**Kick-off: outdoor security patrol robot**

A rental firm that equips building sites, car parks and events wants a wheeled patrol robot. It drives set routes alone, shows guards live pictures, speaks to people, samples the air for smoke and returns to its dock. Units go out by the week. Customers bump them, lean on them and leave them in the rain. Plan for 150 a year.

- Speed: at least 4.5 km/h on the level. Ramps to 8 degrees, and 30 mm thresholds from a standstill.
- Energy: 48 V, 8 hours at a mean 270 W, recharged within 2 hours.
- The firm's docks stay. They have three sprung contacts, one above another at 22 mm pitch: plus at the top, minus at the bottom, and between them a 12 V signal, 347 mm above ground. The robot may arrive 50 mm off to either side.
- Views: all four sides, plus a long-range view by day and night from at least 1.35 m up. That view reaches any bearing within 3 s, and looks from 15 degrees below level to 80 above.
- People: at full speed it stops within 500 mm of detecting someone ahead. At a crawl, a touch anywhere stops it before hard parts press. Emergency stop to ISO 13850.
- Weather: IP54, up to 40 °C.
- Abuse: a 200 N push at 1.5 m height must not tip it on level ground. Hitting a wall at full speed must not bend the frame.
- Transport: a van bay 1,200 long, 900 wide and 1,850 mm high; 230 kg at most.
- Service: a depot fitter changes the battery with hand tools, the robot standing on its wheels.

Cost aim: 14,000 euros a robot in parts and labour, with 20,000 euros in total for dedicated tooling. We are a sheet-metal and welding shop with a few machine tools. We have no moulding equipment, and three people for assembly.

---

**What the routes ask of the wheels**

I plan on 200 kg, with the centre of mass about 455 mm up and 235 mm behind the front axle (an estimate, to be weighed). An 8 degree ramp pulls back with 200 × 9.81 × sin 8° = 273 N, and rolling adds about 40 N. With two driven wheels of 290 mm that is 313 / 2 × 0.145 = 23 N m each. A 48 V, 400 W servo gives 1.27 N m. Through 30:1 at 90 % that is 34 N m, which also covers 10 degrees. The wheel turns at 100 rpm, or 5.5 km/h, and I limit it to 5.

**Two driven wheels and two castors**

Four driven wheels would climb better, but they must scrub sideways to turn. At a friction of 0.6 and 490 N a wheel, turning on the spot takes about 0.6 × 490 × 608 / 820 × 0.145 = 32 N m each, where 608 mm is the wheelbase and 820 the diagonal between the wheels. That is nearly all that these drives give continuously, it wears the tyres, and the layout needs two more motors and gearboxes. Steered front wheels need wide arches and can't turn on the spot at a dock. So the front wheels drive and steer by their speed difference, and two 210 mm castors trail. This also suits the cost aim.

Rental units can't wait for punctures, so the tyres are solid. Each drive wheel runs on a flanged C45 axle in two 6205 bearings, 71 mm apart. The gearbox's hollow output only turns the axle and carries no wheel load. The same turned aluminium housing, bearings, seal and nut carry the castors' swivels: one housing, 600 a year.

**Springs that ignore the motors**

Solid tyres need springs. Each drive unit sits on a leading arm of 12.7 mm S355 plate, 150 mm from pivot to axle. Drive and brake torque would normally use up the travel. With the pivot 112 mm high, 112 / 150 equals the centre of mass's height over the wheelbase, 455 / 608. The torque then cancels the load that it shifts. A 12 N/mm damper, 235 mm from the pivot, gives 12 × (235 / 150)² = 29 N/mm at the wheel, with 14 mm up and 15 down. At full bump the tyre's top is at 304 mm and the side panel's edge at 308, so grit can rub there; that edge must rise before release.

**A battery that leaves by the back**

Eight hours at 270 W is 2.16 kWh. A 48 V, 50 Ah lithium iron phosphate pack holds 2.4, which leaves little for ageing. It weighs 26 kg and lies low between the frame rails, which helps against tipping. A side door would cut through those rails. Instead, two 30 mm tubes run back from the bay. With four screws out, the pack slides backward until a stop holds it. These runners also limit the castors: a turning castor passes about 7 mm from them, so a wheel 20 mm larger on the same trail would hit.

The dock's contacts meet three nickel-plated copper strips, 130 mm long, in an acetal block. Their straight part covers 58 mm to either side. The plus strip stays dead until the dock feeds the middle one.

**Frame and skin without moulds**

A moulded body a metre long would need tools beyond the whole tooling budget. I use flat facets, laser cut, folded and welded. The skin is about 2.7 m². In 1.52 mm steel it weighs 32 kg; 2 mm aluminium would save about 18 kg. The mass limit doesn't need that saving, and thin steel is cheaper and easier to weld and grind. Camera ports and headlight housings are printed in nylon for the same reason.

The body is two shells over a frame of 40 mm square tube. The upper shell stands on a welded tower, because its weight would bend the thin deck. Shims on the tower set the squeeze of the waist gasket.

In a wall hit, the front rubber gives 25 mm: ½ × 200 × 1.39² / 0.025 = 7.7 kN on average. At 150 mm off centre this bends the front spine, a tube with 5 mm walls, to 1,155 N m / 6,750 mm³ = 171 MPa. The bumper's lower height and the direct thrust bring the corner to about 215, against a yield of 235. With 2 mm walls the bending alone would be 328. The bumper bolts on, so it can be replaced.

**A head that can be pushed**

Zoom and night cameras share a head at 1,529 mm. Planetary drives would need a brake to hold the tilt. A single-start worm on a wheel of 50 teeth has a lead angle of 3.6 degrees and holds itself while friction stays above 0.063. The head asks about 4.3 kg × 9.81 × 0.083 m = 3.5 N m; the tilt drive gives 0.45 × 50 × 0.3 = 6.75. A hand on the head could strip the teeth, so each worm wheel slips on a tolerance ring at 12 N m. An optical sensor then finds home again.

**Stopping for people**

At their 60 N m peak the motors brake with 2 × 60 / 0.145 = 828 N, or 4.1 m/s². From 5 km/h with 0.1 s of delay, the robot needs 139 + 233 = 372 mm on the level. On a descent of 2 degrees, up to which it may keep that speed, it needs 393. A 2D lidar in the nose guards 410 mm. It leans 30 degrees towards the ground, so it misses what hangs above its scan. Ultrasonic sensors and the 3D lidar must slow the robot there.

At a crawl, rubber safety edges take over. The front one stands 24 mm proud and needs 23 at 0.15 m/s. That is too tight, so I limit the crawl to 0.1, where 3 to switch, 10 of delay and 2 to brake make 15. The rear one gives 41, but stands only 37 behind the hatch's screws, and needs 31 at 0.1 m/s. The sides have none; there I limit the turning speed and torque.

**Leads through moving joints**

Each motor lead hangs in one wide bend between the arm and the floor. A slip ring under the pan post lets the head turn without end. One unbroken 3 mm lead passes the hollow tilt shaft and runs up a slot in the yoke under a thin cover. On the pan-tilt driver board, the Ethernet and motor leads share one plug type and must be checked before power goes on. The Ethernet socket must get its own type before release.

**Building and opening it**

Frame, tower and shells are welded and coated first. Hubs, arms and the pan-tilt unit are built on the bench. The electrics go on the open floor, then the lower shell drops over them, then the upper one. A rear hatch and a door above it reach the upper shell's plugs. A dent means repairing or changing a whole welded shell.

**Check against the brief**

- Speed: met, 5 km/h.
- 8 degree ramp: met for torque, 23 of 34 N m. Climbing needs a tyre friction of about 0.3; holding while backing down needs 0.36. The unsprung castors can go light across a slope; how light is to be worked out.
- 30 mm threshold from rest: missed. The drive wheels need a friction of 0.77 to climb it, and pushing the castors over takes about 65 N m a wheel against a peak of 60. At a friction of 0.6 the robot manages about 20 mm, to be tested on wet ground, where it will be less; more needs a run-up. Larger wheels need new arches and runners. Question to the buyer: can thresholds above 20 mm get wedges?
- Energy: met on a new pack, 2.4 against 2.16 kWh, but missed once it has lost more than a tenth; a larger pack, or its change by then, must be settled before release. Charging: met if the docks give 33 A for 1.5 hours. Dock: met sideways, 58 mm each way. Questions to the buyer: do the docks give that current, and do their contacts reach 53 mm in, under the rear safety edge?
- Views: four fixed cameras, one to each side. The long-range lenses stay above 1.48 m, and tilt runs from -20 to +90 degrees: met. Half a turn at 70 degrees a second takes 2.6 s plus its ramps: to be tested. Speech and smoke: loudspeakers, microphone and air sensor are drawn, to be tested.
- Stop within 500 mm: to be tested; by calculation 393 on a 2 degree descent, if the tyre friction is at least 0.46.
- Touch: front and rear to be tested, with 9 mm in hand at the front at 0.1 m/s; the sides, the nose, canopy and rear panel above the two edges, and the body's outermost corners beyond the ends of both edges, missed. Safety edges must cover these too, standing out past the turned castors, and the lidar's field must widen with them; the van leaves (900 − 772) / 2 = 64 mm a side.
- Emergency stop: to be tested to the standard. Two buttons are on the back, out of reach for anyone ahead of the robot, so a third sits on the chest, 820 mm up, where it meets people. The skin behind them is white; the standard asks for yellow, so each needs a yellow plate.
- IP54: to be tested, once the joint between floor and lower shell has a gasket; none is drawn yet. 40 °C: to be tested; 270 W at a 10 K rise needs about 80 m³/h from two filter fans.
- Push: met. With the castors turned inward, 1,962 N × 0.221 m / 1.5 m = 289 N tips it.
- Wall: missed off centre. Rubber that stiffens evenly peaks at twice the average, but 7.7 × 235 / 215 = 8.4 kN bends the spine, and less does beyond 150 mm off centre. The bumper needs mounts that crush below what its ends allow; their travel adds length, and is to be worked out and tested. The lidar's field must reach as much further: its scan is 59 mm up at 410 and sinks by tan 30° = 0.58 mm per mm, so after (59 − 30) / 0.58 = 50 mm more it would stop at 30 mm thresholds.
- Van: met as drawn, with 1,200 − 1,088 = 112 mm of length left for the crush mounts. It is 1,088 long, 772 wide with the castors turned out, and 1,658 high at the worst tilt. Mass: met at about 200 kg.
- Battery change: met once the robot has rolled forward so that the castors trail clear of the pack, though its screws face the ground and 26 kg is a heavy lift for one. So each depot gets a low lift table with its first robot, to draw the pack onto once the stop's screw is out. Two bars of 30 mm tube on it, 64 mm between centres, continue the runners, because a narrow guide shoe hangs 17 mm below the pack.
- Cost: not costed; parts, tooling, lift tables and the hours of three assemblers at 150 a year must be, before release. Two drives, folded steel, one hub for four places and printed fittings serve it.

**Next steps**

1. Draw the added edges and crush mounts, the floor's gasket, the side panels' higher edge, the new Ethernet socket and the yellow plates, and set the lidar's larger field. The model below has none of these yet, and its release waits for them.
2. Get the buyer's answers on thresholds and docks, and settle the battery and the cost, also before release.

design.py (build123d, millimetres) builds the pieces and their assembly, and ends with product, the parts list, where each made piece names the folder of its shop programs. Its other words: bodies: what moves as one, the first standing still; joins: how the copies of a body hold; joints: a tree, each at 0 in the pose drawn; stops: copies that meet at the end of a range; loops: pins that close a linkage; couples: gears, screws, belts and cables; rolls: how it runs on the floor; springs: their two ends; cables: drawn only; order: each copy with the way it comes from, and how far; show: about six seconds of the product at work; along: threaded on before the wire is fixed; yearly: how many are made in a year; spec: the ratings, loads, sizes and flows of such a product; drives: what moves each axis. Part 1 of 6:

FILE: design.py
"""Outdoor security patrol robot: two sprung drive wheels, two castors, a folded steel skin and a pan-tilt head. It faces -y."""

import math
from functools import cache

from build123d import *


# ---------------------------------------------------------------- stock
SKIN, PLATE, THICK, LUG, SLAB = 1.52, 3.04, 4.76, 6.35, 12.7  # sheet and plate gauges
ACRYLIC, SHIM = 3, THICK
FOAM, GASKET = 3, 2  # a foam gasket as cut, and the gap that it is squeezed into
SKIN_R, SOFT_R = 2, 8  # inner radii of the sharp creases and of the soft ones
WELD_GAP, TIGHT, LEAD_IN = 0.1, 0.02, 0.5  # between panels; of a bearing's seat, N7; the chamfer at its mouth
EDGE_BREAK = 0.3  # every metal blank is brushed on both sides; it is drawn on hood, hatch, door, waist ring and the large panels' free edges
PITCH = {3: 0.5, 4: 0.7, 5: 0.8, 6: 1, 8: 1.25, 10: 1.5, 12: 1.75}
CLEAR = {3: 3.4, 4: 4.5, 5: 5.5, 6: 6.6, 8: 9, 10: 11, 12: 12.5}
CLINCH = {3: (4.2, 6.3, 1.5), 4: (5.4, 7.9, 2), 5: (6.4, 8.7, 2), 6: (8.7, 11, 4)}  # self-clinching nuts: shank, body, height
SPACER_D, SPACER_GRIP = {3: 6, 5: 10}, 0.95  # of the spacers in a gasket, by their screw; their holes are smaller, so that they stay in
SIDES = (1, -1)

# ---------------------------------------------------------------- lower body
FRONT_Y, REAR_Y = -410, 523
NARROW, WIDE = 305, 345  # half widths ahead of the S in the sides and behind it
STEP_Y = (-16, 75)
CORNER_Y, REAR_HALF = 473, 300  # cut rear corners
CHIN_HALF, CHIN_Z, CHEEK_Z = 272, 152, 260
CREASE_Z = 457
BONNET_Y, SHOULDER_Z = -292, 665
DECK_Y, DECK_Z, SHOULDER_IN = -240, 693, 8
SEAM_Z, SEAM_KNEE_Y, SEAM_END_Z = 308, 275, 345
ARCH_FRONT_Y, ARCH_TOP_Y, ARCH_FOOT_Y, ARCH_HOLE_Z = -365, -95, -24, 175
ARCH_KNEES = [(-76, 272), (-30, 232)]  # the arch keeps its distance behind the tyre
SKIRT_Z, SKIRT_END_Z, SKIRT_LAP = (182, 191), 310, 18
DECK_OPENING = (500, 640, 130)  # width, length, middle
COAMING, COAMING_PLAY = 25, 6  # height of the lip round that opening, and the room between it and the waist ring
REAR_NOTCH = (336, 73)  # bares the charging strips and the two switches
HATCH, HATCH_Z, DOOR_Z, HATCH_RIM = (440, 210), 525, 808, 24  # service hatch in the lower body and door in the upper one
HATCH_HOLES = [(104 * k, y) for k in range(-2, 3) for y in (-93, 0, 93) if y or abs(k) == 2]

# ---------------------------------------------------------------- upper body
WAIST_Z = DECK_Z + GASKET + PLATE
WAIST_HALF, FLANK_LEAN = 286, 14
CHEST_Y, CHEST_LEAN = -221, 11
RECESS_HALF, RECESS_Y = 87, -36
RECESS_FLOOR, RECESS_CEILING = (911, 866), (997, 1030)  # heights in the middle and at the flanks
BROW_Z, BROW_R, ROOF_Y, ROOF_Z = 1072, 80, -50, 1180
NAPE_Y, LEDGE_Y, LEDGE_Z, BACK_Y = 364, 415, 1043, 478
WAIST_HOLES = [(x, BACK_Y + 19) for x in (-150, 0, 150)]
WAIST_TAB, WAIST_HOLE, WAIST_WASHER = (360, 36), 14, 25  # wide holes between large washers let the upper shell stand where the tower holds it
WAIST_SEAL = 10  # narrow, so that the deck doesn't give way under it
VENT_COUNT, VENT_PITCH, VENT = 10, 9.5, (4.5, 84)

# ---------------------------------------------------------------- lamps, sensors and fittings
LIGHT, LIGHT_R, LIGHT_X, LIGHT_Z, LIGHT_DEPTH = (128, 96), 24, 198, 311, 32
LIGHT_STUDS = [(x, y) for x in (-77, 77) for y in (-26, 26)]
LIGHT_BOARD, LIGHT_BOARD_HOLES = (100, 64), [(x, y) for x in (-45, 45) for y in (-27, 27)]
SONAR_D, SONAR_PITCH, SONAR_EARS = 22, 26, 39
PORT_D, PORT_EYE, PORT_PITCH, PORT_EARS, PORT_PINHOLE = 73, 29, 36, 51, (0, -25)
FLANGE, STUD_FOOT = 4, 9  # of the fittings that sit on studs
SPEAKER_D, SPEAKER_CUTOUT, SPEAKER_PCD, SPEAKER_Y, SPEAKER_Z = 196, 158, 178, 283, 909
MIC_D, MIC_TOP, MIC_HIGH, MIC_SCREWS, MIC_Z = 64, 43, 18, 26, 1118
BEACON_X, BEACON_LONG, BEACON_Z, BEACON_LED_Z, BEACON_SCREWS = 205, 98, 1106, 1146, 36
BEACON_R, PLINTH_Z, BEACON_FOOT, BEACON_FOOT_R = 6, 1090, 46, 12
ANTENNA_X, ANTENNA_Y, ANTENNA_TOP = 265, 508, 981
CHEVRON_Z = 738
CHEVRON = [(0, -37), (122, -24), (135, 2), (158, 3), (172, 37), (0, 27)]  # right half
CHEVRON_BLUE = [(0, -3), (155, 8), (165, 32), (0, 22)]
CHEVRON_GREEN = [(0, -32), (119, -19), (129, 1), (0, -8)]
NOSE_HALF, NOSE_TAPER, NOSE_TOP, NOSE_BOTTOM, NOSE_FLANGE = 94, 21, 331, 235, 18
NOSE_OUT, NOSE_CHIN, NOSE_SLOPE = 84, 60, 30
NOSE_BROW, NOSE_CORNER = 14, 10  # the flange's width along the top, and the radius of its corners
NOSE_STUDS = [(s * 105, z) for s in SIDES for z in (250, 316)]
CANOPY, CANOPY_Z, CANOPY_THICK, CANOPY_SCREWS, CANOPY_BEVEL = (95, 69, 86), 374, 9.53, 60, 3
SCANNER_D, SCANNER_OUT, SCANNER_EARS = 58, 39, 42
SCANNER_WINDOW, SCANNER_CAP, SCANNER_PEAK = (47, 39), (40, 5), (11, 8)  # its ends' diameters; diameter and height; place behind the axis and height
LIDAR_D, LIDAR_Y, LIDAR_BAND, LIDAR_HIGH = 109, -106, (19, 65), 83
LIDAR_SCREWS = [(0, -38), (33, 19), (-33, 19)]
LIDAR_WAY, LIDAR_BAY, LIDAR_SOCKETS = 60, (56, 14), {12: -13, 8: 13}  # the opening under it, the recess in its base, and each socket's diameter and x
RINGS = {"speaker": (162, 2), "lidar": (90, 2), "small": (18, 2), "button": (23, 1.5), "beacon": (33, 1.5), "isolator": (51, 1.5)}  # O-rings between fitting and skin
SONAR_BODY = (58, 30, 16)
FAN_D, FAN_X, FAN_WINDOW, FAN_DEEP, FAN_SCREWS = 80, 110, 76, 44, [(x, y) for x in (-43, 43) for y in (-43, 43)]
BUTTON_HOLE, NAPE_FITTINGS_X, NAPE_FITTINGS_Z = 22.3, 70, 1110

# ---------------------------------------------------------------- frame and tower
TUBE, TUBE_WALL, HEAVY_WALL = 40, 2, 5
RAIL_X, RAIL_Y = 170, (-360, 490)
FRAME_Z, LOW_Z = 345, 142  # undersides of the upper and the lower frame
BEAM_Y, BEAM_LONG = -384, 420  # the front beam carries the bumper
LOW_BEAM_Y, LOW_BEAM_LONG = 18, 440  # the low beam, under both low rails, carries the swing arms
BAY_Y = (-90, 170)  # cross tubes round the battery
FLOOR_Z = FRAME_Z + TUBE
FLOOR_TOP = FLOOR_Z + THICK
FLOOR_FRONT, FLOOR_IN, SILL_WIDE = -362, 12, 40
SHELL_SCREWS = [(s * x, y) for s in SIDES for x, y in ((280, -349), (280, -30), (320, 300), (200, 500))]
GUARD_X, GUARD_LONG, GUARD_Z, GUARD_SCREWS = 223, 300, 206, 110
BATTERY, BATTERY_SOCKET = (290, 260, 160), (61, 260)  # its plugs: x and height
BATTERY_Y = BAY_Y[0] + TUBE / 2 + BATTERY[1] / 2  # it butts on the low cross tube
BELLY, BELLY_Y, BELLY_HOLE = (136, 150), 115, 10
BATTERY_SCREWS = [(x, BELLY_Y - BATTERY_Y + y) for x in (-120, 120) for y in (-45, 45)]
BELLY_SCREWS = [(s * RAIL_X, y) for s in SIDES for y in (-55, 0, 55)]
RUNNER, RUNNER_X, RUNNER_Y = 30, 32, (LOW_BEAM_Y + TUBE / 2, 515)
RUNNER_TIE, BATTERY_STOP_Y = (2 * RUNNER_X + RUNNER, 30), 500
SHOE_Y, SHOE_PLAY, SHOE_NOSE, SHOE_SLOT, SHOE_SCREWS = (-16, 128), 0.5, (9, 24), (12, 40), [(0, 0), (0, 22)]  # from the battery's middle; half width and length; width and start
POST, TOWER_X, TOWER_Y = 30, 125, 110
SHELF_Z, SHELF = (600, 790), (216, 250)
FOOT_BOLTS = 148
ROOF_X, ROOF_PITCH = 92, 160
ROOF_SCREWS = [(s * ROOF_X, t * ROOF_PITCH / 2) for s in (-1, 1) for t in (-1, 1)]
TRAY, TRAY_Y, MOUNT_HIGH = (480, 190), 380, 15
TRAY_MOUNTS = [(x, y) for x in (-224, 0, 224) for y in (-82, 60 if x else 25)]  # the middle one stands ahead of the terminal box
CHARGE_Z, CHARGE_BLOCK, STRIP, STRIP_PITCH, STRIP_SCREWS = 347, (168, 74, 20), (130, 14), 22, 45
CHARGE_SCREWS = [(x, s * STRIP_PITCH / 2) for x in (-76, 76) for s in SIDES]  # between the strips' rows
COUNTERBORE, BLOCK_SCREW_Z, STRIP_SCREW_Z, BLOCK_BED = 10, 10, 8, (136, 68)  # the heads' seats above the block's back; the gasket's bed in it
HANGER, HANGER_WINDOW, TERMINAL_LONG = (2 * RAIL_X + TUBE, 2 * (FLOOR_Z - CHARGE_Z)), (50, 58), 20
ISOLATOR_X, ISOLATOR_D, ISOLATOR_FLANGE, ISOLATOR_DEEP = 114, 48, 58, 44
ISOLATOR_SCREWS, STUD_X, LEADS_Y = [(22 * s, 22 * s) for s in SIDES], 12, -12  # the heavy leads run so far under the hanger's middle, to pass the cross tube
BOX, BOX_WALL, BOX_RIM, BOX_R, BOX_WAY = (290, 72, 54), 2, 6, 8, 14  # the terminal box; the hole of a single lead's grommet
BOX_SCREWS, BOX_BOSS, INSERT = [(x, y) for x in (-58, 58) for y in (-26, 26)], (10, 12), (5, 8)  # diameters and lengths

# ---------------------------------------------------------------- bumper
BUMPER_D, BUMPER_X, BUMPER_Y, BUMPER_Z, BUMPER_R, BUMPER_END = 25, 226, -479, 134, 62, -352  # the steel tube
EDGE_D, EDGE_OUT, EDGE_WALL = 28, 27, 2  # the safety edge on it is the bumper's round black front; the middle of that round lies so far outside the tube's
EDGE_X = 70  # the safety edge's lead passes through the tube here
STRUT_X, STRUT_WIDE, STRUT_BOLTS = 118, 80, 24
REAR_EDGE, REAR_EDGE_Z, REAR_EDGE_WRAP = (26, 45), 401, 6  # width and depth of the rear safety edge; it runs so far round each corner
REAR_EDGE_END = 25  # its ends are mitred along the cut corners, so far outside them
REAR_EDGE_X, REAR_EDGE_OUTLET = 260, (8, 6)  # its lead's sealed outlet through the rear panel

# ---------------------------------------------------------------- running gear
TYRE_D, TYRE_WIDE, RIM_D, TRACK, AXLE_Y = 290, 90, 196, 550, -183
AXLE_Z = TYRE_D / 2
ARM, HUB_X = 150, 175  # pivot to axle; the arm's outer face
# The arms lead. Pivot height / ARM = height of the centre of mass / wheelbase = 0.75, so that the torque of driving
# and braking cancels the load that they shift, and the springs keep their travel.
PIVOT_Y, PIVOT_Z = AXLE_Y + ARM, 112
ARM_X = HUB_X - SLAB / 2
HUB_LONG, HUB_SPIGOT, HUB_PCD, HUB_FLANGE = 90, 60, 100, 10
WHEEL_MID = TRACK / 2 - HUB_X
WHEEL_FACE = WHEEL_MID + 5
PIVOT_D, PIVOT_LONG, PIVOT_IN, COLLAR, PIVOT_SHIM = 40, 110, 23, 5, 0.5  # the tube's middle lies so far inside the arm
DAMPER_FOOT, DAMPER_LONG, DAMPER_BUMP, DAMPER_DROOP = (-85, -13), 190, 22, 23  # at the wheel: 29 N/mm, 14 up and 15 down
BUSH_D, BUSH_LONG = 20, 17  # rubber bush in each damper eye
SPRING_D, SPRING_WIRE, SPRING_SEATS = 42, 5, (30, 160)
GEAR_RATIO, MOTOR_IN, MOTOR_UP = 30, 100, 70
CASTOR_D, CASTOR_WIDE, CASTOR_RIM, CASTOR_X, SWIVEL_Y, TRAIL = 210, 64, 148, 220, 365, 60
CASTOR_TOP, CASTOR_HUB = FRAME_Z - SLAB, 64
STEM_FACE, STEM_PCD = 107, 48
FORK_HALF = CASTOR_HUB / 2 + COLLAR + THICK
FORK_FRONT, FORK_FLANGE, FORK_BEND, FORK_HOLE, FORK_HOLES = -54, 26, 5, 4, [(3, 131), (3, 140)]

# ---------------------------------------------------------------- pan-tilt unit
PAN_Y, COLLAR_D, COLLAR_HIGH, POST_PCD = 108, 112, 25, 88
BASE_Z, BASE_BAND, BASE_HIGH = 1207, 15, 40
BODY_HALF, BODY_R, BODY_INNER, COVER_HALF = 71, 56, 55, 61
TILT_Z = 1397
TILT_RANGE = (-20, 90)
CHEEK_SCREWS = [(s * 60.5, y) for s in SIDES for y in (-38, 38)]
CHEEK_PIN_Z, CHEEK_SLOT = 1234, (12, 6.05)  # each cheek's dowel; length and width of the upright slot that slides over it
COVER_THICK, SEAL_FOOT = 2.28, 16  # the gasket under the cover is so high along its foot
# its drives and boards
MODULE, TEETH, WORM_D, WORM_HALF = 0.8, 50, 12.8, 9
WORM_CHAMFER = 2  # both ends of the thread, at 45 degrees to below its root, so that it runs out without a feather edge
WORM_Y, WORM_Z, TOOTH_WIDE, BACKLASH = (MODULE * TEETH + WORM_D) / 2, 27, 8, 0.03
LEAD_ANGLE = math.degrees(math.atan(MODULE / WORM_D))
THROAT_R = 8  # of the wheel's hob, which is a little larger than the worm
CHANNEL, CHANNEL_Y = (56, 48, 6), (7, 45)  # width, height, wall; its ends
BRACKET_SCREWS, SENSOR_AT = [(-14, 39), (14, 39)], (0, -30)
NEMA17, STEPPER_LONG = 31, (38, 60)  # hole square; the pan motor's length and the tilt motor's
CLUTCH = (30, 32)  # inside and outside of the tolerance ring under each worm wheel
HUB_PIN, HUB_PIN_Z = (6, 32), 7  # the spring pin through the tilt axis's hub and shaft
BACK_THRUST = (10, 18, 5.5)  # the worm's second thrust bearing
SLIP_RING_LONG = 36
STOP_R, STOP_ANGLE, STOP_PIN, STOP_DEEP, STOP_COLLAR_D = 27, 70, (6, 16), 9, 46
DRIVER_BOARD, DRIVER_Z, DRIVER_HOLES = (96, 72), 1335, [(x, y) for x in (-43, 43) for y in (-31, 31)]
CONTROL_BOARD, CONTROL_HOLES = (130, 84), [(x, y) for x in (-60, 60) for y in (-37, 37)]
DRIVER_SOCKETS = {"slip ring": (0, -30), "pan motor": (-29, -30), "tilt motor": (29, -30), "pan sensor": (-30, 30), "tilt sensor": (30, 30), "cameras": (0, 30), "ethernet": (16.5, 30)}
CONTROL_SOCKETS = {"supply": (-58, -10), "pan-tilt": (55, -12), "computer": (55, 4),
                   **{name: (15 * k - 45, -35) for k, name in enumerate([*(f"sonar {n + 1}" for n in range(6)), "air"])},
                   **{name: (13 * k - 45.5, 35) for k, name in enumerate([*(f"{name} {n}" for name in ("headlight", "beacon", "fan") for n in (1, 2)), "stopped", "docked"])}}
BOARD, STANDOFF = 1.6, 6

# ---------------------------------------------------------------- yoke and camera head
YOKE_HALF, YOKE_LONG, YOKE_TAIL_Z, YOKE_TAIL_R = 78, 98, 1262, 27
YOKE_PCD, YOKE_BEND, YOKE_SKIN = 17.5, 7.5, 0.61  # its screws and the head's lead lie under a thin cover
LEAD_SLOT, LEAD_EYE, HEAD_LEAD = 5, 8.4, 3  # the way of that lead, and the hole that it is threaded through
HEAD_Z, HEAD_TOP, HEAD_HALF, HEAD_WALL = 1470, 1593, 82, 3
HEAD_CHAMFER, HEAD_CROWN, HEAD_Y = (53, 19), 158, (1, 209)
HEAD_FRONT = 7.94
HEAD_LUGS = [(s * x, z) for s in SIDES for x, z in ((75, 23), (75, 96))]
HEAD_SCREWS, ACCESS_HOLE = [(s * 19, y) for s in SIDES for y in (-30, 30)], 10  # they are driven from above, through holes under the hood
LENS_X, LENS_Z, LENS_D, GLASS_D = 37, 1529, 68, 52
CAMERA_SCREWS = [(s * LENS_X, y) for s in SIDES for y in (20, 40)]  # ahead of the pan body, where a driver reaches them
SLED_SIZE, SLED_Y, LEAD_HOLE, LEAD_WAY = (96, 180), 102, 10, 16
SLED_THICK = 7.94  # the head's screws then end 1 past their nuts, clear of the body's cover at the upper tilt stop
HEAD_FOOT = (96, 84)
HEAD_SWITCH, HEAD_SWITCH_Y, HEAD_SWITCH_PITCH = (44, 26, 12), 176, 14
SWITCH_SCREWS = [(s * 12, HEAD_SWITCH_Y) for s in SIDES]
FACE_PINS, FACE_PIN = HEAD_LUGS[::3], (3, 10)  # they locate the face for bonding
FACE_PIN_DEEP = 6
TOP_Z, HOOD_HALF, HOOD_Y = 1600, 94, (-56, 266)
HOOD_SCREWS = (40, 175)


# ================================================================ helpers
UP = (Align.CENTER, Align.CENTER, Align.MIN)
DOWN = (Align.CENTER, Align.CENTER, Align.MAX)
FLIP = Rot(180, 0, 0)
CUT = Mode.SUBTRACT


def tan(degrees):
    return math.tan(math.radians(degrees))


def ring(pcd, count=4, start=45):
    """Evenly spaced points on a pitch circle."""
    return [(pcd / 2 * math.cos(a), pcd / 2 * math.sin(a)) for a in (math.radians(start + 360 * k / count) for k in range(count))]


def both(half):
    """A closed outline from its right half."""
    return [*half, *[(-p[0], *p[1:]) for p in reversed(half) if p[0]]]


def left(facet):
    return [(-x, y, z) for x, y, z in reversed(facet)]


def seat(origin, outward):
    """A place on an upright or leaning face: z points out of it, y up along it."""
    return Plane(origin, x_dir=Vector(0, 0, 1).cross(Vector(outward)), z_dir=outward).location


def normal(facet):
    return sum((Vector(a).cross(Vector(b)) for a, b in zip(facet, facet[1:] + facet[:1])), Vector()).normalized()


def borders(facet, point):
    """Whether the point lies on the facet's rim."""
    return any(abs((point - Vector(a)).length + (point - Vector(b)).length - math.dist(a, b)) < 1e-6 for a, b in zip(facet, facet[1:] + facet[:1]))


def fold(facets, thickness=SKIN, radius=SKIN_R, butts=()):
    """Sheet metal behind flat outer faces, each given anticlockwise. A facet is bent from the first one before it that it meets,
    with that inner radius (or one for each bend); other edges that meet, or that meet a facet in butts, stand back for the weld."""
    normals, bends, plates = [normal(f) for f in facets], {}, []
    middles = [[(Vector(a) + Vector(b)) / 2 for a, b in zip(f, f[1:] + f[:1])] for f in facets]
    for k in range(1, len(facets)):
        parent = next(j for j in range(k) if any(borders(facets[j], m) for m in middles[k]))
        bends[parent, k] = bends[k, parent] = radius[k - 1] if isinstance(radius, tuple) else radius
    hinges = {}
    for k, (facet, n) in enumerate(zip(facets, normals)):
        lines = []
        for a, b, middle in zip(facet, facet[1:] + facet[:1], middles[k]):
            along = (Vector(b) - Vector(a)).normalized()
            inward, back, bent_to = n.cross(along), 0, None
            for j, other in enumerate([*facets, *butts]):
                if j != k and borders(other, middle):
                    turn, convex = n.get_angle(normal(other)), normal(other).dot(inward) < 0
                    if (k, j) in bends:
                        back, bent_to = (bends[k, j] + thickness * convex) * tan(turn / 2), j
                    elif j < len(facets) or turn > 90:
                        back = thickness * tan(turn / 2) * convex + WELD_GAP
                    else:
                        back = thickness * math.sin(math.radians(turn)) * convex + WELD_GAP
            lines.append((Vector(a) + inward * back, along, inward, bent_to))
        corners = [p + u * ((q - p).dot(w) / u.dot(w)) for (p, u, _, _), (q, _, w, _) in zip(lines[-1:] + lines, lines)]
        for line, a, b in zip(lines, corners, corners[1:] + corners[:1]):
            hinges[k, line[3]] = (a, b, line[2])
        plates.append(Solid.extrude(Face(Wire.make_polygon(corners)), n * -thickness))
    for (j, k), r in bends.items():
        if j < k:
            (a, b, inward), (c, d, _), n = hinges[j, k], hinges[k, j], normals[j]
            along = (b - a).normalized()
            walls = butts if r > SOFT_R else ()  # a wide bend's ends follow the walls that it meets
            if not walls:
                a, b = a + along * max(0, (d - a).dot(along)), b + along * min(0, (c - b).dot(along))
            centre = a - n * (r + thickness) if normals[k].dot(inward) < 0 else a + n * r
            section = Face(Wire.make_polygon([a, b, b - n * thickness, a - n * thickness]))
            bend = Solid.revolve(section, n.get_angle(normals[k]), Axis(centre, n.cross(normals[k])))
            for wall in walls:
                bend = bend.split(Plane(wall[0], z_dir=normal(wall)).offset(-thickness - 2 * WELD_GAP), Keep.BOTTOM)
            plates.append(bend)
    return add(plates[0].fuse(*plates[1:], tol=1e-5).clean() if len(plates) > 1 else plates[0])


def cut_edges(part, thickness=SKIN):
    """The edges where a sheet's two sides meet its outline and its windows; round holes are left out."""
    across = lambda edge: edge.geom_type == GeomType.LINE and abs(edge.length - thickness) < 0.01
    cuts = [face for face in part.faces() if len(face.edges().filter_by(across)) > 1]
    return ShapeList(edge for face in cuts for edge in face.edges() if not across(edge))


def brushed(sheet, thickness=SKIN, free=lambda edge: True):
    """The sheet with its free edges broken."""
    with BuildPart() as part:
        add(sheet)
        chamfer(cut_edges(part, thickness).filter_by(free), EDGE_BREAK)
    return part.part


def stepped(start, outside, inside=(), edge=0.5):
    """Half section (r, z) of a turned piece. Outside and inside are steps (diameter, end); a third number gives a taper's
    diameter at its end. Square outer corners get a lead-in chamfer."""
    chains = []
    for steps in (outside, inside or [(0, outside[-1][1])]):
        z, chain = start, []
        for d, end, *taper in steps:
            chain += [(d / 2, z), ((taper[0] if taper else d) / 2, end)]
            z = end
        chains.append(chain)
    sharp = [Vector(*p) for p in dict.fromkeys(chains[0] + chains[1][::-1])]
    points = []
    for a, p, b in zip(sharp[-1:] + sharp, sharp, sharp[1:] + sharp[:1]):
        u, v = (a - p).normalized(), (b - p).normalized()
        size = min(edge, 0.4 * (a - p).length, 0.4 * (b - p).length)
        points += [p + u * size, p + v * size] if p.X and v.cross(u).Z > 0.99 and size > 0.15 else [p]
    return [(p.X, p.Y) for p in points]


def revolved(profile):
    with BuildPart() as part:
        with BuildSketch(Plane.XZ):
            Polygon(*profile, align=None)
        revolve(axis=Axis.Z)
    return part.part


def bores(places, d, deep=None, start=5):
    """Cutters along -z of each place, from a little above it."""
    return [p * Solid.make_cylinder(d / 2, start + (deep or 20), Plane((0, 0, start), z_dir=(0, 0, -1))) for p in places]


def blind_threads(places, d, deep):
    """Cutters for tapped holes, with the core hole three pitches deeper."""
    return bores(places, d, deep, 0.01) + bores(places, d - PITCH[d], deep + 3 * PITCH[d], 0.01)


def lead_ins(places, d):
    """Cutters for the chamfer at the mouth of a seat."""
    return [p * Solid.make_cone(d / 2 + LEAD_IN, d / 2 - LEAD_IN, 2 * LEAD_IN, Plane((0, 0, 0), z_dir=(0, 0, -1))) for p in places]


def on(places, points, z=0, turn=Location()):
    """The points (x, y) at height z on each of the places."""
    return [place * Pos(x, y, z) * turn for place in (places if isinstance(places, list) else [places]) for x, y in points]


def at(places, z, turn=Location()):
    return on(places, [(0, 0)], z, turn)


def pair(x):
    return [(x, 0), (-x, 0)]


ORIGIN = Location()


# ================================================================ the skin: its outer faces
def flank_x(z):
    return WAIST_HALF - (z - WAIST_Z) * tan(FLANK_LEAN)


def chest_y(z):
    return CHEST_Y + (z - WAIST_Z) * tan(CHEST_LEAN)


def plan(inset):
    """Right half of the lower body's side in plan, so far inside its outer face: the two ends of the S, and the rear corner."""
    slip = inset * tan(math.degrees(math.atan2(WIDE - NARROW, STEP_Y[1] - STEP_Y[0])) / 2)
    corner = inset * tan(math.degrees(math.atan2(WIDE - REAR_HALF, REAR_Y - CORNER_Y)) / 2)
    return [(NARROW - inset, STEP_Y[0] + slip), (WIDE - inset, STEP_Y[1] + slip), (WIDE - inset, CORNER_Y - corner)]


def outline(inset, front):
    """The whole lower body in plan, so far inside its outer face."""
    corner = inset * tan(math.degrees(math.atan2(REAR_Y - CORNER_Y, WIDE - REAR_HALF)) / 2)
    return both([(NARROW - inset, front), *plan(inset), (REAR_HALF - corner, REAR_Y - inset)])


def band(lower, upper):
    """Facets between two rows of points."""
    return [[a, b, d, c] for a, b, c, d in zip(lower, lower[1:], upper, upper[1:])]


SHOULDER_FOOT = [(NARROW, BONNET_Y, SHOULDER_Z), *[(*p, SHOULDER_Z) for p in plan(0)]]
DECK_EDGE = [(NARROW - SHOULDER_IN, DECK_Y, DECK_Z), *[(*p, DECK_Z) for p in plan(SHOULDER_IN)[:2]],
             (WIDE - SHOULDER_IN, CORNER_Y + SHOULDER_IN * (REAR_Y - CORNER_Y) / (WIDE - REAR_HALF), DECK_Z)]
FRONT = [both([(CHIN_HALF, FRONT_Y, CHIN_Z), (NARROW, FRONT_Y, CHEEK_Z), (NARROW, FRONT_Y, CREASE_Z)]),
         both([(NARROW, FRONT_Y, CREASE_Z), SHOULDER_FOOT[0]]), both([SHOULDER_FOOT[0], DECK_EDGE[0]])]
SEAM = [(*p, SEAM_Z) for p in plan(0)[:2]]
SIDE = [[(NARROW, FRONT_Y, SEAM_Z), SEAM[0], SHOULDER_FOOT[1], SHOULDER_FOOT[0], (NARROW, FRONT_Y, CREASE_Z)],
        *band(SEAM, SHOULDER_FOOT[1:3]),
        [SEAM[1], (WIDE, SEAM_KNEE_Y, SEAM_Z), (WIDE, CORNER_Y, SEAM_END_Z), SHOULDER_FOOT[3], SHOULDER_FOOT[2]]]
SHOULDER = band(SHOULDER_FOOT, DECK_EDGE)
DECK = both([*DECK_EDGE, (REAR_HALF, REAR_Y, DECK_Z)])
REAR_CORNER = [(WIDE, CORNER_Y, SKIRT_END_Z), (REAR_HALF, REAR_Y, SKIRT_END_Z), (REAR_HALF, REAR_Y, DECK_Z), DECK_EDGE[3], SHOULDER_FOOT[3]]
REAR = [both([(REAR_HALF, REAR_Y, DECK_Z), (REAR_HALF, REAR_Y, SKIRT_END_Z)]), REAR_CORNER, left(REAR_CORNER)]


def front_edge(z):
    return (flank_x(z), chest_y(z), z)


WAIST = both([front_edge(WAIST_Z), (WAIST_HALF, BACK_Y, WAIST_Z)])
FLOOR_EDGE = both([(RECESS_HALF, chest_y(RECESS_FLOOR[0]), RECESS_FLOOR[0]), front_edge(RECESS_FLOOR[1])][::-1])
CEILING_EDGE = both([(RECESS_HALF, chest_y(RECESS_CEILING[0]), RECESS_CEILING[0]), front_edge(RECESS_CEILING[1])][::-1])
FLOOR_ROOT, CEILING_ROOT = ([(x, RECESS_Y, z) for x, _, z in edge] for edge in (FLOOR_EDGE, CEILING_EDGE))
CHEST = [front_edge(WAIST_Z), *FLOOR_EDGE, *left([front_edge(WAIST_Z)])]
RECESS_BOTTOM, RECESS_TOP = band(FLOOR_ROOT, FLOOR_EDGE), band(CEILING_EDGE, CEILING_ROOT)
RECESS_BACK = FLOOR_ROOT[::-1] + CEILING_ROOT
RIDGE = [front_edge(BROW_Z), (flank_x(ROOF_Z), ROOF_Y, ROOF_Z), (flank_x(ROOF_Z), NAPE_Y, ROOF_Z), (flank_x(LEDGE_Z), NAPE_Y, LEDGE_Z),
         (flank_x(LEDGE_Z), LEDGE_Y, LEDGE_Z), WAIST[1]]  # the flank's upper and rear edge
BROW = CEILING_EDGE[::-1] + both([RIDGE[0]])
FOREHEAD, ROOF, NAPE, LEDGE, BACK = (both([a, b]) for a, b in zip(RIDGE, RIDGE[1:]))
FLANK = [WAIST[0], *RIDGE[::-1], CEILING_EDGE[0], CEILING_ROOT[0], FLOOR_ROOT[0], FLOOR_EDGE[0]]
FLANKS = [FLANK, left(FLANK)]


def on_facet(facet, x, z):
    """The seat at x and z on a face that looks forward or back."""
    n, p = normal(facet), Vector(facet[0])
    return seat((x, p.Y - (z - p.Z) * n.Z / n.Y, z), n)


def on_flanks(y, z):
    return [seat((s * flank_x(z), y, z), (s, 0, tan(FLANK_LEAN))) for s in SIDES]


def nose_point(out, z):
    return (NOSE_HALF - out * tan(NOSE_TAPER), FRONT_Y - SKIN - out, z)


NOSE_ROOT, NOSE_TIP = nose_point(0, NOSE_TOP), nose_point(NOSE_OUT, NOSE_TOP - NOSE_OUT * tan(NOSE_SLOPE))
NOSE_JAW, NOSE_HEEL = nose_point(NOSE_CHIN, NOSE_BOTTOM), nose_point(0, NOSE_BOTTOM)
NOSE_SLANT, NOSE_FACE = both([NOSE_TIP, NOSE_ROOT]), both([NOSE_JAW, NOSE_TIP])
NOSE_TOP_FLANGE = both([(NOSE_HALF + NOSE_FLANGE, NOSE_ROOT[1], z) for z in (NOSE_TOP, NOSE_TOP + NOSE_BROW)])
NOSE_CHEEK = [[NOSE_JAW, NOSE_HEEL, NOSE_ROOT, NOSE_TIP],
              [NOSE_HEEL, *[(NOSE_HALF + NOSE_FLANGE, NOSE_ROOT[1], z) for z in (NOSE_BOTTOM, NOSE_TOP)], NOSE_ROOT]]

# ---------------------------------------------------------------- seats of the fittings: z points out of the skin
LIGHTS = [on_facet(FRONT[0], s * LIGHT_X, LIGHT_Z) for s in SIDES]
FRONT_SONARS = [on_facet(FRONT[0], s * 196, 419) for s in SIDES]
SIDE_SONARS = [seat((s * WIDE, 281, 552), (s, 0, 0)) for s in SIDES]
REAR_SONARS = [on_facet(REAR[0], s * 170, 660) for s in SIDES]
SONARS = FRONT_SONARS + SIDE_SONARS + REAR_SONARS
PORTS = [on_facet(CHEST, 0, 804), *on_flanks(104, SPEAKER_Z), on_facet(BACK, 0, 960)]
SPEAKERS = on_flanks(SPEAKER_Y, SPEAKER_Z)
BEACON_Y = NAPE_Y - BEACON_LONG / 2
BEACON_LEDS = on_flanks(BEACON_Y, BEACON_LED_Z)
BEACONS = [Pos(0, BEACON_Y, 0) * Rot(0, 0, a) for a in (0, 180)]
MIC = on_facet(FOREHEAD, 0, MIC_Z)
BADGE = on_facet(CHEST, 0, CHEVRON_Z)
SCANNER = on_facet(NOSE_SLANT, 0, 305)
LIDAR = Pos(0, LIDAR_Y, RECESS_FLOOR[0])
ANTENNAS = [Pos(s * ANTENNA_X, ANTENNA_Y, DECK_Z) for s in SIDES]
STOPS = [on_facet(BACK, s * 125, 975) for s in SIDES]
FRONT_STOP = on_facet(CHEST, 150, 820)  # beside the front camera, for people ahead of the robot
RESET, AIR_SENSOR = (on_facet(NAPE, s * NAPE_FITTINGS_X, NAPE_FITTINGS_Z) for s in SIDES)
BUTTONS = [*STOPS, RESET, AIR_SENSOR]
HATCH_SEAT, DOOR_SEAT = on_facet(REAR[0], 0, HATCH_Z), on_facet(BACK, 0, DOOR_Z)
FANS = on(HATCH_SEAT, pair(-FAN_X), GASKET)
REAR_EDGE_SEAT = on_facet(REAR[0], REAR_EDGE_X, REAR_EDGE_Z)
PAN = Pos(0, PAN_Y, 0)
ROOF_SEAT = Pos(0, PAN_Y, ROOF_Z)
LIGHT_LEAD, NOSE_LEAD = [(s * 60, -385) for s in SIDES], (0, 283)  # cable ways through the sill and behind the nose


def sonar_holes(seats):
    return bores(on(seats, pair(SONAR_PITCH / 2)), SONAR_D + 0.4, 5)


# ================================================================ lower shell
@cache
def front_sheet():
    with BuildPart() as part:
        fold(FRONT)
        with BuildSketch(*LIGHTS):
            RectangleRounded(*LIGHT, LIGHT_R)
        with BuildSketch(on_facet(FRONT[0], *NOSE_LEAD)):  # window behind the nose
            RectangleRounded(110, 70, 8)
        extrude(amount=-SKIN, mode=CUT)
        add(sonar_holes(FRONT_SONARS), mode=CUT)
        add(bores([on_facet(FRONT[0], *p) for p in NOSE_STUDS], CLEAR[6], 5), mode=CUT)
        add(bores(on(on_facet(FRONT[0], 0, CANOPY_Z), pair(CANOPY_SCREWS)), CLEAR[4], 5), mode=CUT)
    return part.part


@cache
def make_front_panel():
    """The chin's lower edge is free; the rest of its outline lies in weld seams."""
    return brushed(front_sheet(), free=lambda edge: edge.center().Z < CHIN_Z + SKIN)


@cache
def side_sheet():
    with BuildPart() as part:
        fold(SIDE, radius=SOFT_R, butts=[*FRONT, REAR_CORNER])
        add(sonar_holes(SIDE_SONARS[:1]), mode=CUT)
        add(bores([seat((NARROW, BONNET_Y + 1, SHOULDER_Z), (1, 0, 0))], 5, 3), mode=CUT)  # corner relief, filled by the weld
    return part.part


@cache
def make_side_panel_right():
    """Its lower edge is free; the others lie in weld seams."""
    return brushed(side_sheet(), free=lambda edge: edge.center().Z < SEAM_END_Z)


@cache
def make_side_panel_left():
    return mirror(make_side_panel_right(), Plane.YZ)


@cache
def make_shoulder_right():
    with BuildPart() as part:
        fold(SHOULDER, radius=SOFT_R, butts=[*FRONT, *SIDE, DECK, REAR_CORNER])
    return part.part


@cache
def make_shoulder_left():
    return mirror(make_shoulder_right(), Plane.YZ)


@cache
def make_skirt_right():
    """Laps behind the side panel, which leaves the seam along the side."""
    (x0, y0), (x1, y1), (_, y2) = plan(SKIN + 0.02)
    top, y2 = SEAM_Z + SKIRT_LAP, y2 - 0.8
    with BuildPart() as part:
        fold([[(x0, ARCH_FOOT_Y, SKIRT_Z[0]), (x0, y0, SKIRT_Z[0]), (x0, y0, top), (x0, ARCH_TOP_Y, top), (x0, ARCH_TOP_Y, SEAM_Z), *[(x0, *p) for p in ARCH_KNEES]],
              [(x0, y0, SKIRT_Z[0]), (x1, y1, SKIRT_Z[1]), (x1, y1, top), (x0, y0, top)],
              [(x1, y1, SKIRT_Z[1]), (x1, y2, SKIRT_END_Z), (x1, y2, SEAM_END_Z + SKIRT_LAP), (x1, SEAM_KNEE_Y, top), (x1, y1, top)]], radius=SOFT_R)
    return part.part


@cache
def make_skirt_left():
    return mirror(make_skirt_right(), Plane.YZ)


ARCH_STRIP = ARCH_FRONT_Y - (FRONT_Y + SKIN + WELD_GAP)


@cache
def make_arch_strip():
    """Closes the front corner ahead of a wheel."""
    edge = [(CHIN_HALF, CHIN_Z), (NARROW, CHEEK_Z), (NARROW, SEAM_Z - 0.5)]
    facets = band(*[[(x, y, z) for x, z in edge] for y in (ARCH_STRIP / 2, -ARCH_STRIP / 2)])
    with BuildPart() as part:
        fold(facets)
        add(bores([seat((CHIN_HALF + (ARCH_HOLE_Z - CHIN_Z) * (NARROW - CHIN_HALF) / (CHEEK_Z - CHIN_Z), 0, ARCH_HOLE_Z), normal(facets[0]))], 4, 3, 1), mode=CUT)
    return part.part


@cache
def rear_sheet():
    with BuildPart() as part:
        fold(REAR, radius=SOFT_R, butts=[DECK])
        with BuildSketch(HATCH_SEAT):
            RectangleRounded(HATCH[0] - 2 * HATCH_RIM, HATCH[1] - 2 * HATCH_RIM, 10)
            with Locations((0, SKIRT_END_Z - HATCH_Z)):
                RectangleRounded(REAR_NOTCH[0], 2 * REAR_NOTCH[1], 8)
        extrude(amount=-SKIN, mode=CUT)
        add(bores(on(HATCH_SEAT, HATCH_HOLES), CLINCH[5][0], 5) + sonar_holes(REAR_SONARS) + bores([REAR_EDGE_SEAT], REAR_EDGE_OUTLET[0], 5), mode=CUT)
    return part.part


@cache
def make_rear_panel():
    """Its lower edge, its notch and the hatch's opening are free; the other edges lie in weld seams"""
    return brushed(rear_sheet(), free=lambda edge: edge.center().Z < (HATCH_Z + HATCH[1] / 2 if abs(edge.center().X) < REAR_HALF else SKIRT_END_Z + SKIN))


@cache
def make_deck():
    top = Pos(0, 0, DECK_Z)
    with BuildPart() as part:
        fold([DECK], butts=FRONT)
        with BuildSketch(top * Pos(0, DECK_OPENING[2])):
            RectangleRounded(*DECK_OPENING[:2], 20)
        extrude(amount=-SKIN, mode=CUT)
        add(bores(ANTENNAS, 16.5) + bores(on(top, WAIST_HOLES), CLINCH[5][0]), mode=CUT)
    return part.part


COAMING_HALF = (DECK_OPENING[0] / 2 + 2, DECK_OPENING[1] / 2 + 2)


@cache
def make_coaming():
    """Two make a lip round the deck's opening, inside the upper shell: water that passes the waist gasket stays on the deck"""
    x, y = COAMING_HALF
    corners = [(SKIN + WELD_GAP - x, -y), (x, -y), (x, y)]
    with BuildPart() as part:
        fold(band(*[[(*p, z) for p in corners] for z in (0, COAMING)]))
    return part.part


@cache
def make_sill():
    """Ring inside the lower shell; it lands on the floor and closes the gap to it"""
    with BuildPart() as part:
        with BuildSketch() as sketch:
            Polygon(*outline(SKIN + WELD_GAP, FRONT_Y + SKIN + WELD_GAP), align=None)
            fillet(sketch.vertices().filter_by_position(Axis.Y, STEP_Y[0] - 5, REAR_Y), SOFT_R + 1)
            Polygon(*outline(SILL_WIDE, FLOOR_FRONT + 28), align=None, mode=CUT)
            with Locations(SHELL_SCREWS):
                Circle(CLINCH[6][0] / 2, mode=CUT)
            with Locations(LIGHT_LEAD):
                Circle(GROMMET_HOLE / 2, mode=CUT)
        extrude(amount=PLATE)
    return part.part


@cache
def hatch_plate():
    """It stands upright, and carries the two fans"""
    with BuildPart() as part:
        add(door_plate())
        with BuildSketch():
            with Locations(pair(FAN_X)):
                RectangleRounded(FAN_WINDOW, FAN_WINDOW, 3)
                with Locations(FAN_SCREWS):
                    Circle(CLEAR[4] / 2)
        extrude(amount=PLATE, mode=CUT)
    return part.part


@cache
def make_hatch():
    return brushed(hatch_plate(), PLATE)


@cache
def door_plate():
    """The upper shell's leads are plugged in through it and through the hatch, none more than 420 inside"""
    return flat_plate(HATCH, PLATE, 12, (CLEAR[5], HATCH_HOLES))


@cache
def make_back_door():
    return brushed(door_plate(), PLATE)


@cache
def make_hatch_gasket():
    with BuildPart() as part:
        with BuildSketch():
            RectangleRounded(*HATCH, 12)
            RectangleRounded(HATCH[0] - 2 * HATCH_RIM, HATCH[1] - 2 * HATCH_RIM, 10, mode=CUT)
            with Locations(HATCH_HOLES):
                Circle(SPACER_GRIP * SPACER_D[5] / 2, mode=CUT)
        extrude(amount=FOAM)
    return part.part


@cache
def make_nose():
    with BuildPart() as part:
        fold([NOSE_SLANT, NOSE_FACE, NOSE_TOP_FLANGE], butts=[NOSE_CHEEK[0], left(NOSE_CHEEK[0])])
        fillet(part.edges().filter_by(Axis.Y).group_by(Axis.Z)[-1], NOSE_CORNER)
        add(bores([SCANNER], SCANNER_D + 1, 5), mode=CUT)
    return part.part


@cache
def make_nose_cheek_right():
    with BuildPart() as part:
        fold(NOSE_CHEEK)
        fillet(part.edges().filter_by(Axis.Y).group_by(Axis.X)[-1].sort_by(Axis.Z)[0], NOSE_CORNER)
        add(bores([seat(nose_point(22, NOSE_BOTTOM + 13), normal(NOSE_CHEEK[0]))], 4, 3, 1), mode=CUT)
    return part.part


@cache
def make_nose_cheek_left():
    return mirror(make_nose_cheek_right(), Plane.YZ)


@cache
def canopy_plate():
    root, tip, out = CANOPY
    with BuildPart() as part:
        with BuildSketch() as sketch:
            Polygon(*both([(tip, -out), (root, 0)]), align=None)
            fillet(sketch.vertices().group_by(Axis.Y)[0], 4)
        extrude(amount=CANOPY_THICK)
        add(blind_threads(on(seat((0, 0, CANOPY_THICK / 2), (0, 1, 0)), pair(CANOPY_SCREWS)), 4, 12), mode=CUT)
    return part.part


@cache
def make_canopy():
    """The small roof over the 2D lidar; its three free edges are bevelled on top."""
    with BuildPart() as part:
        add(canopy_plate())
        chamfer(part.edges().group_by(Axis.Z)[-1].filter_by(lambda edge: edge.center().Y < -1), CANOPY_BEVEL)
    return part.part


# ================================================================ upper shell
def waist_ring(thickness, wide, long, middle, tab=False):
    """The upper body's footprint; the plate has a tab behind for its screws."""
    with BuildPart() as part:
        with BuildSketch():
            Polygon(*[p[:2] for p in WAIST], align=None)
            if tab:
                with Locations((0, BACK_Y)):
                    RectangleRounded(WAIST_TAB[0], 2 * WAIST_TAB[1], 8)
                with Locations(WAIST_HOLES):
                    Circle(WAIST_HOLE / 2, mode=CUT)
            with Locations((0, middle)):
                RectangleRounded(wide, long, 8, mode=CUT)
        extrude(amount=thickness)
    return part.part


@cache
def waist_plate():
    return waist_ring(PLATE, *[2 * (half + COAMING_PLAY) for half in COAMING_HALF], DECK_OPENING[2], tab=True)


@cache
def make_waist_ring():
    return brushed(waist_plate(), PLATE)


@cache
def make_waist_gasket():
    return waist_ring(FOAM, 2 * (WAIST_HALF - WAIST_SEAL), BACK_Y - CHEST_Y - 2 * WAIST_SEAL, (BACK_Y + CHEST_Y) / 2)


def standing(facet):
    """A leaning wall, cut short so that its inner edge stands on the waist ring."""
    lift = SKIN * normal(facet).Z + 0.02
    raised = lambda p, q: tuple(Vector(p) + (Vector(q) - Vector(p)) * (lift / (q[2] - p[2])))
    return [raised(p, max(a, b, key=lambda q: q[2])) if p[2] == WAIST_Z else p for a, p, b in zip(facet[-1:] + facet, facet, facet[1:] + facet[:1])]


@cache
def make_flank():
    """One flat piece for both sides, turned over for the left."""
    speaker, port, beacon = SPEAKERS[0], PORTS[1], BEACON_LEDS[0]
    with BuildPart() as part:
        fold([standing(FLANK)])
        fillet(part.edges().sort_by(lambda edge: (edge.center() - Vector(RIDGE[0])).length)[0], BROW_R + SKIN)
        add(bores([speaker], SPEAKER_CUTOUT) + bores(on(speaker, ring(SPEAKER_PCD, start=0)), CLINCH[4][0]) + bores([port], PORT_D), mode=CUT)
        add(bores([beacon], 32) + bores(on(beacon, pair(BEACON_SCREWS)), CLEAR[3]), mode=CUT)
    return part.part


@cache
def make_chest():
    with BuildPart() as part:
        fold([standing(CHEST)], butts=FLANKS)
        add(bores(PORTS[:1], PORT_D) + bores([FRONT_STOP], BUTTON_HOLE), mode=CUT)
    return part.part


@cache
def make_recess_floor():
    with BuildPart() as part:
        fold(RECESS_BOTTOM, butts=[CHEST, RECESS_BACK, *FLANKS])
        add(bores([LIDAR], LIDAR_WAY) + bores(on(LIDAR, LIDAR_SCREWS), CLEAR[4]), mode=CUT)
    return part.part


VENTS = [Plane(sum(map(Vector, slope), Vector()) / 4 - Vector(0, 4, 0), x_dir=(0, 1, 0), z_dir=normal(slope)).location for slope in RECESS_TOP[::2]]


@cache
def make_recess_ceiling():
    """The fans' air leaves through the slots in its two slopes."""
    with BuildPart() as part:
        fold(RECESS_TOP, butts=[BROW, RECESS_BACK, *FLANKS])
        with BuildSketch(*VENTS):
            with GridLocations(0, VENT_PITCH, 1, VENT_COUNT):
                SlotOverall(VENT[1], VENT[0])
        extrude(amount=-SKIN, mode=CUT)
    return part.part

@cache
def make_vent_filter():
    """Open-cell mat behind the slots"""
    with BuildPart() as part:
        with BuildSketch():
            RectangleRounded(VENT[1] + 12, VENT_COUNT * VENT_PITCH + 7, 6)
        extrude(amount=FOAM)
    return part.part


@cache
def make_recess_wall():
    with BuildPart() as part:
        fold([RECESS_BACK], butts=FLANKS)
    return part.part


@cache
def make_crown():
    """Brow, forehead, roof and nape in one."""
    with BuildPart() as part:
        fold([BROW, FOREHEAD, ROOF, NAPE], radius=(BROW_R, SKIN_R, SKIN_R), butts=FLANKS)
        add(bores([MIC], 14, 5) + bores(on(MIC, pair(MIC_SCREWS)), CLINCH[3][0], 5), mode=CUT)
        add(bores([ROOF_SEAT], 50) + bores(on(ROOF_SEAT, ring(POST_PCD) + ROOF_SCREWS), CLEAR[6]), mode=CUT)
        add(bores([RESET, AIR_SENSOR], BUTTON_HOLE, 5), mode=CUT)
    return part.part


@cache
def make_back_panel():
    with BuildPart() as part:
        fold([standing(BACK), LEDGE], butts=[NAPE, *FLANKS])
        add(bores(PORTS[3:], PORT_D, 5) + bores(STOPS, BUTTON_HOLE, 5) + bores(on(DOOR_SEAT, HATCH_HOLES), CLINCH[5][0], 5), mode=CUT)
        with BuildSketch(DOOR_SEAT):
            RectangleRounded(HATCH[0] - 2 * HATCH_RIM, HATCH[1] - 2 * HATCH_RIM, 10)
        extrude(amount=-SKIN, mode=CUT)
    return part.part


@cache
def make_roof_doubler():
    """Under the roof; the pan post stands on it"""
    with BuildPart() as part:
        with BuildSketch():
            RectangleRounded(230, 200, 12)
            Circle(50 / 2, mode=CUT)
            with Locations(ring(POST_PCD) + ROOF_SCREWS):
                Circle(CLEAR[6] / 2, mode=CUT)
        extrude(amount=THICK)
    return part.part


@cache
def make_lidar_shelf():
    """Stiffens the recess floor under the 3D lidar"""
    with BuildPart() as part:
        with BuildSketch():
            RectangleRounded(150, 110, 8)
            Circle(LIDAR_WAY / 2, mode=CUT)
            with Locations(LIDAR_SCREWS):
                Circle(CLEAR[4] / 2, mode=CUT)
        extrude(amount=PLATE)
    return part.part


# ================================================================ lamps, sensors and fittings (z = 0 is the skin's outer face)
INSIDE = Plane.XY.offset(-SKIN)
LIGHT_FLOOR = -SKIN - LIGHT_DEPTH + 2.5
LIGHT_BOARD_Z, LIGHT_WAY = LIGHT_FLOOR + 12, 12


def stud_holes(points):
    """Cutters for the studs and their feet."""
    return bores(on(ORIGIN, points, -SKIN), 5, 10) + bores(on(ORIGIN, points, -SKIN), STUD_FOOT + 0.8, 1.4)


def ring_seat(name, inside=False):
    """The middle of a fitting's O-ring, squeezed 25 % against the skin."""
    half = 0.375 * RINGS[name][1]
    return -SKIN - half if inside else half


def ring_groove(name, inside=False):
    bore, cord = RINGS[name]
    return Pos(0, 0, ring_seat(name, inside) - 0.375 * cord) * washer(bore - 0.4 * cord, bore + 2.4 * cord, 0.75 * cord)


@cache
def make_headlight_housing():
    with BuildPart() as part:
        with BuildSketch(INSIDE):
            RectangleRounded(LIGHT[0] + 8, LIGHT[1] + 8, LIGHT_R + 4)
        extrude(amount=-LIGHT_DEPTH)
        with BuildSketch(INSIDE):
            RectangleRounded(170, 72, 8)
        extrude(amount=-FLANGE)
        add(stud_holes(LIGHT_STUDS), mode=CUT)
        with BuildSketch(Plane.XY.offset(LIGHT_FLOOR)):
            RectangleRounded(LIGHT[0] + 3, LIGHT[1] + 3, LIGHT_R + 1.5)
        extrude(amount=-SKIN - 3 - LIGHT_FLOOR, mode=CUT)
        with BuildSketch(INSIDE):  # leaves the ledge that the lens is sealed to
            RectangleRounded(LIGHT[0] - 10, LIGHT[1] - 10, LIGHT_R - 5)
        extrude(amount=-3, mode=CUT)
        with Locations(on(ORIGIN, LIGHT_BOARD_HOLES, LIGHT_FLOOR)):
            Cylinder(4, LIGHT_BOARD_Z - LIGHT_FLOOR, align=UP)
        add(bores(on(ORIGIN, LIGHT_BOARD_HOLES, LIGHT_BOARD_Z), 2.3, 10, 1) + bores([Pos(0, 0, LIGHT_FLOOR)], LIGHT_WAY, 5, 1), mode=CUT)
    return part.part


@cache
def make_headlight_grommet():
    return revolved(stepped(-SKIN - LIGHT_DEPTH - 2, [(LIGHT_WAY + 4, -SKIN - LIGHT_DEPTH), (LIGHT_WAY, LIGHT_FLOOR), (LIGHT_WAY + 3, LIGHT_FLOOR + 2, LIGHT_WAY - 1)], [(4.1, LIGHT_FLOOR + 2)]))


@cache
def make_headlight_lens():
    with BuildPart() as part:
        with BuildSketch():
            RectangleRounded(LIGHT[0] - 0.6, LIGHT[1] - 0.6, LIGHT_R - 0.3)
        extrude(amount=ACRYLIC)
    return part.part


def bare_board(size, holes):
    with BuildPart() as part:
        with BuildSketch():
            Rectangle(*size)
            with Locations(holes):
                Circle(3.2 / 2, mode=CUT)
        extrude(amount=BOARD)
    return part.part


@cache
def make_headlight_board():
    return bare_board(LIGHT_BOARD, LIGHT_BOARD_HOLES)


@cache
def make_driver_board():
    return bare_board(DRIVER_BOARD, DRIVER_HOLES)


@cache
def make_control_board():
    return bare_board(CONTROL_BOARD, CONTROL_HOLES)


def eared(span, wide, top, thick=FLANGE):
    """A mounting strip with a hole for a stud at each end."""
    with BuildPart() as part:
        with BuildSketch(Plane.XY.offset(top)):
            SlotCenterToCenter(2 * span, wide)
        extrude(amount=-thick)
        add(stud_holes(pair(span)), mode=CUT)
    return part.part


PORT_BACK, PORT_PAD_D, EYE_D, PINHOLE_D = -SKIN - FLANGE, 76, PORT_EYE - 0.6, 5.2


@cache
def make_camera_port():
    with BuildPart() as part:
        add(eared(PORT_EARS, 18, -SKIN))
        with BuildSketch(INSIDE):
            Circle(PORT_D / 2 + 5)
        extrude(amount=-FLANGE)
        with BuildSketch(INSIDE):
            Circle(PORT_D / 2 - 0.3)
        extrude(amount=SKIN + 0.5)
        add(bores(on(ORIGIN, pair(PORT_PITCH / 2)), PORT_EYE) + bores(on(ORIGIN, [PORT_PINHOLE]), 6), mode=CUT)
        add(bores([Pos(0, 0, PORT_BACK) * FLIP], PORT_PAD_D + 0.6, GASKET, 1), mode=CUT)  # the pad's bed
    return part.part


@cache
def make_port_pad():
    """Seals the camera's face to its port"""
    with BuildPart() as part:
        with BuildSketch():
            Circle(PORT_PAD_D / 2)
            with Locations(pair(PORT_PITCH / 2)):
                Circle(EYE_D / 2, mode=CUT)
            with Locations(PORT_PINHOLE):
                Circle(PINHOLE_D / 2, mode=CUT)
        extrude(amount=FOAM)
    return part.part


@cache
def make_fixed_camera():
    """Network camera module: lens, infrared lamp and microphone."""
    with BuildPart() as part:
        add(eared(PORT_EARS, 16, PORT_BACK, 2))
        with Locations((0, 0, PORT_BACK)):
            Cylinder(PORT_PAD_D / 2 + 2, 2, align=DOWN)
        with Locations((0, -6, PORT_BACK)):
            Box(72, 50, 26, align=DOWN)
        with Locations(on(ORIGIN, pair(PORT_PITCH / 2), PORT_BACK)):
            Cylinder(EYE_D / 2, -PORT_BACK, align=UP)
        with Locations((*PORT_PINHOLE, PORT_BACK)):
            Cylinder(PINHOLE_D / 2, FLANGE, align=UP)
        lamp, lens = on(ORIGIN, pair(PORT_PITCH / 2))
        add(bores([lamp], 24, 2) + bores([lens], 20, 1) + bores([lens], 8, 2), mode=CUT)
        with Locations(on(lamp, ring(16), -2)):  # the lamp's four LEDs
            Cone(3, 2, 1.8, align=UP)
        with Locations((0, 0, PORT_BACK - 26)):  # socket
            Box(16, 14, 6, align=DOWN)
    return part.part
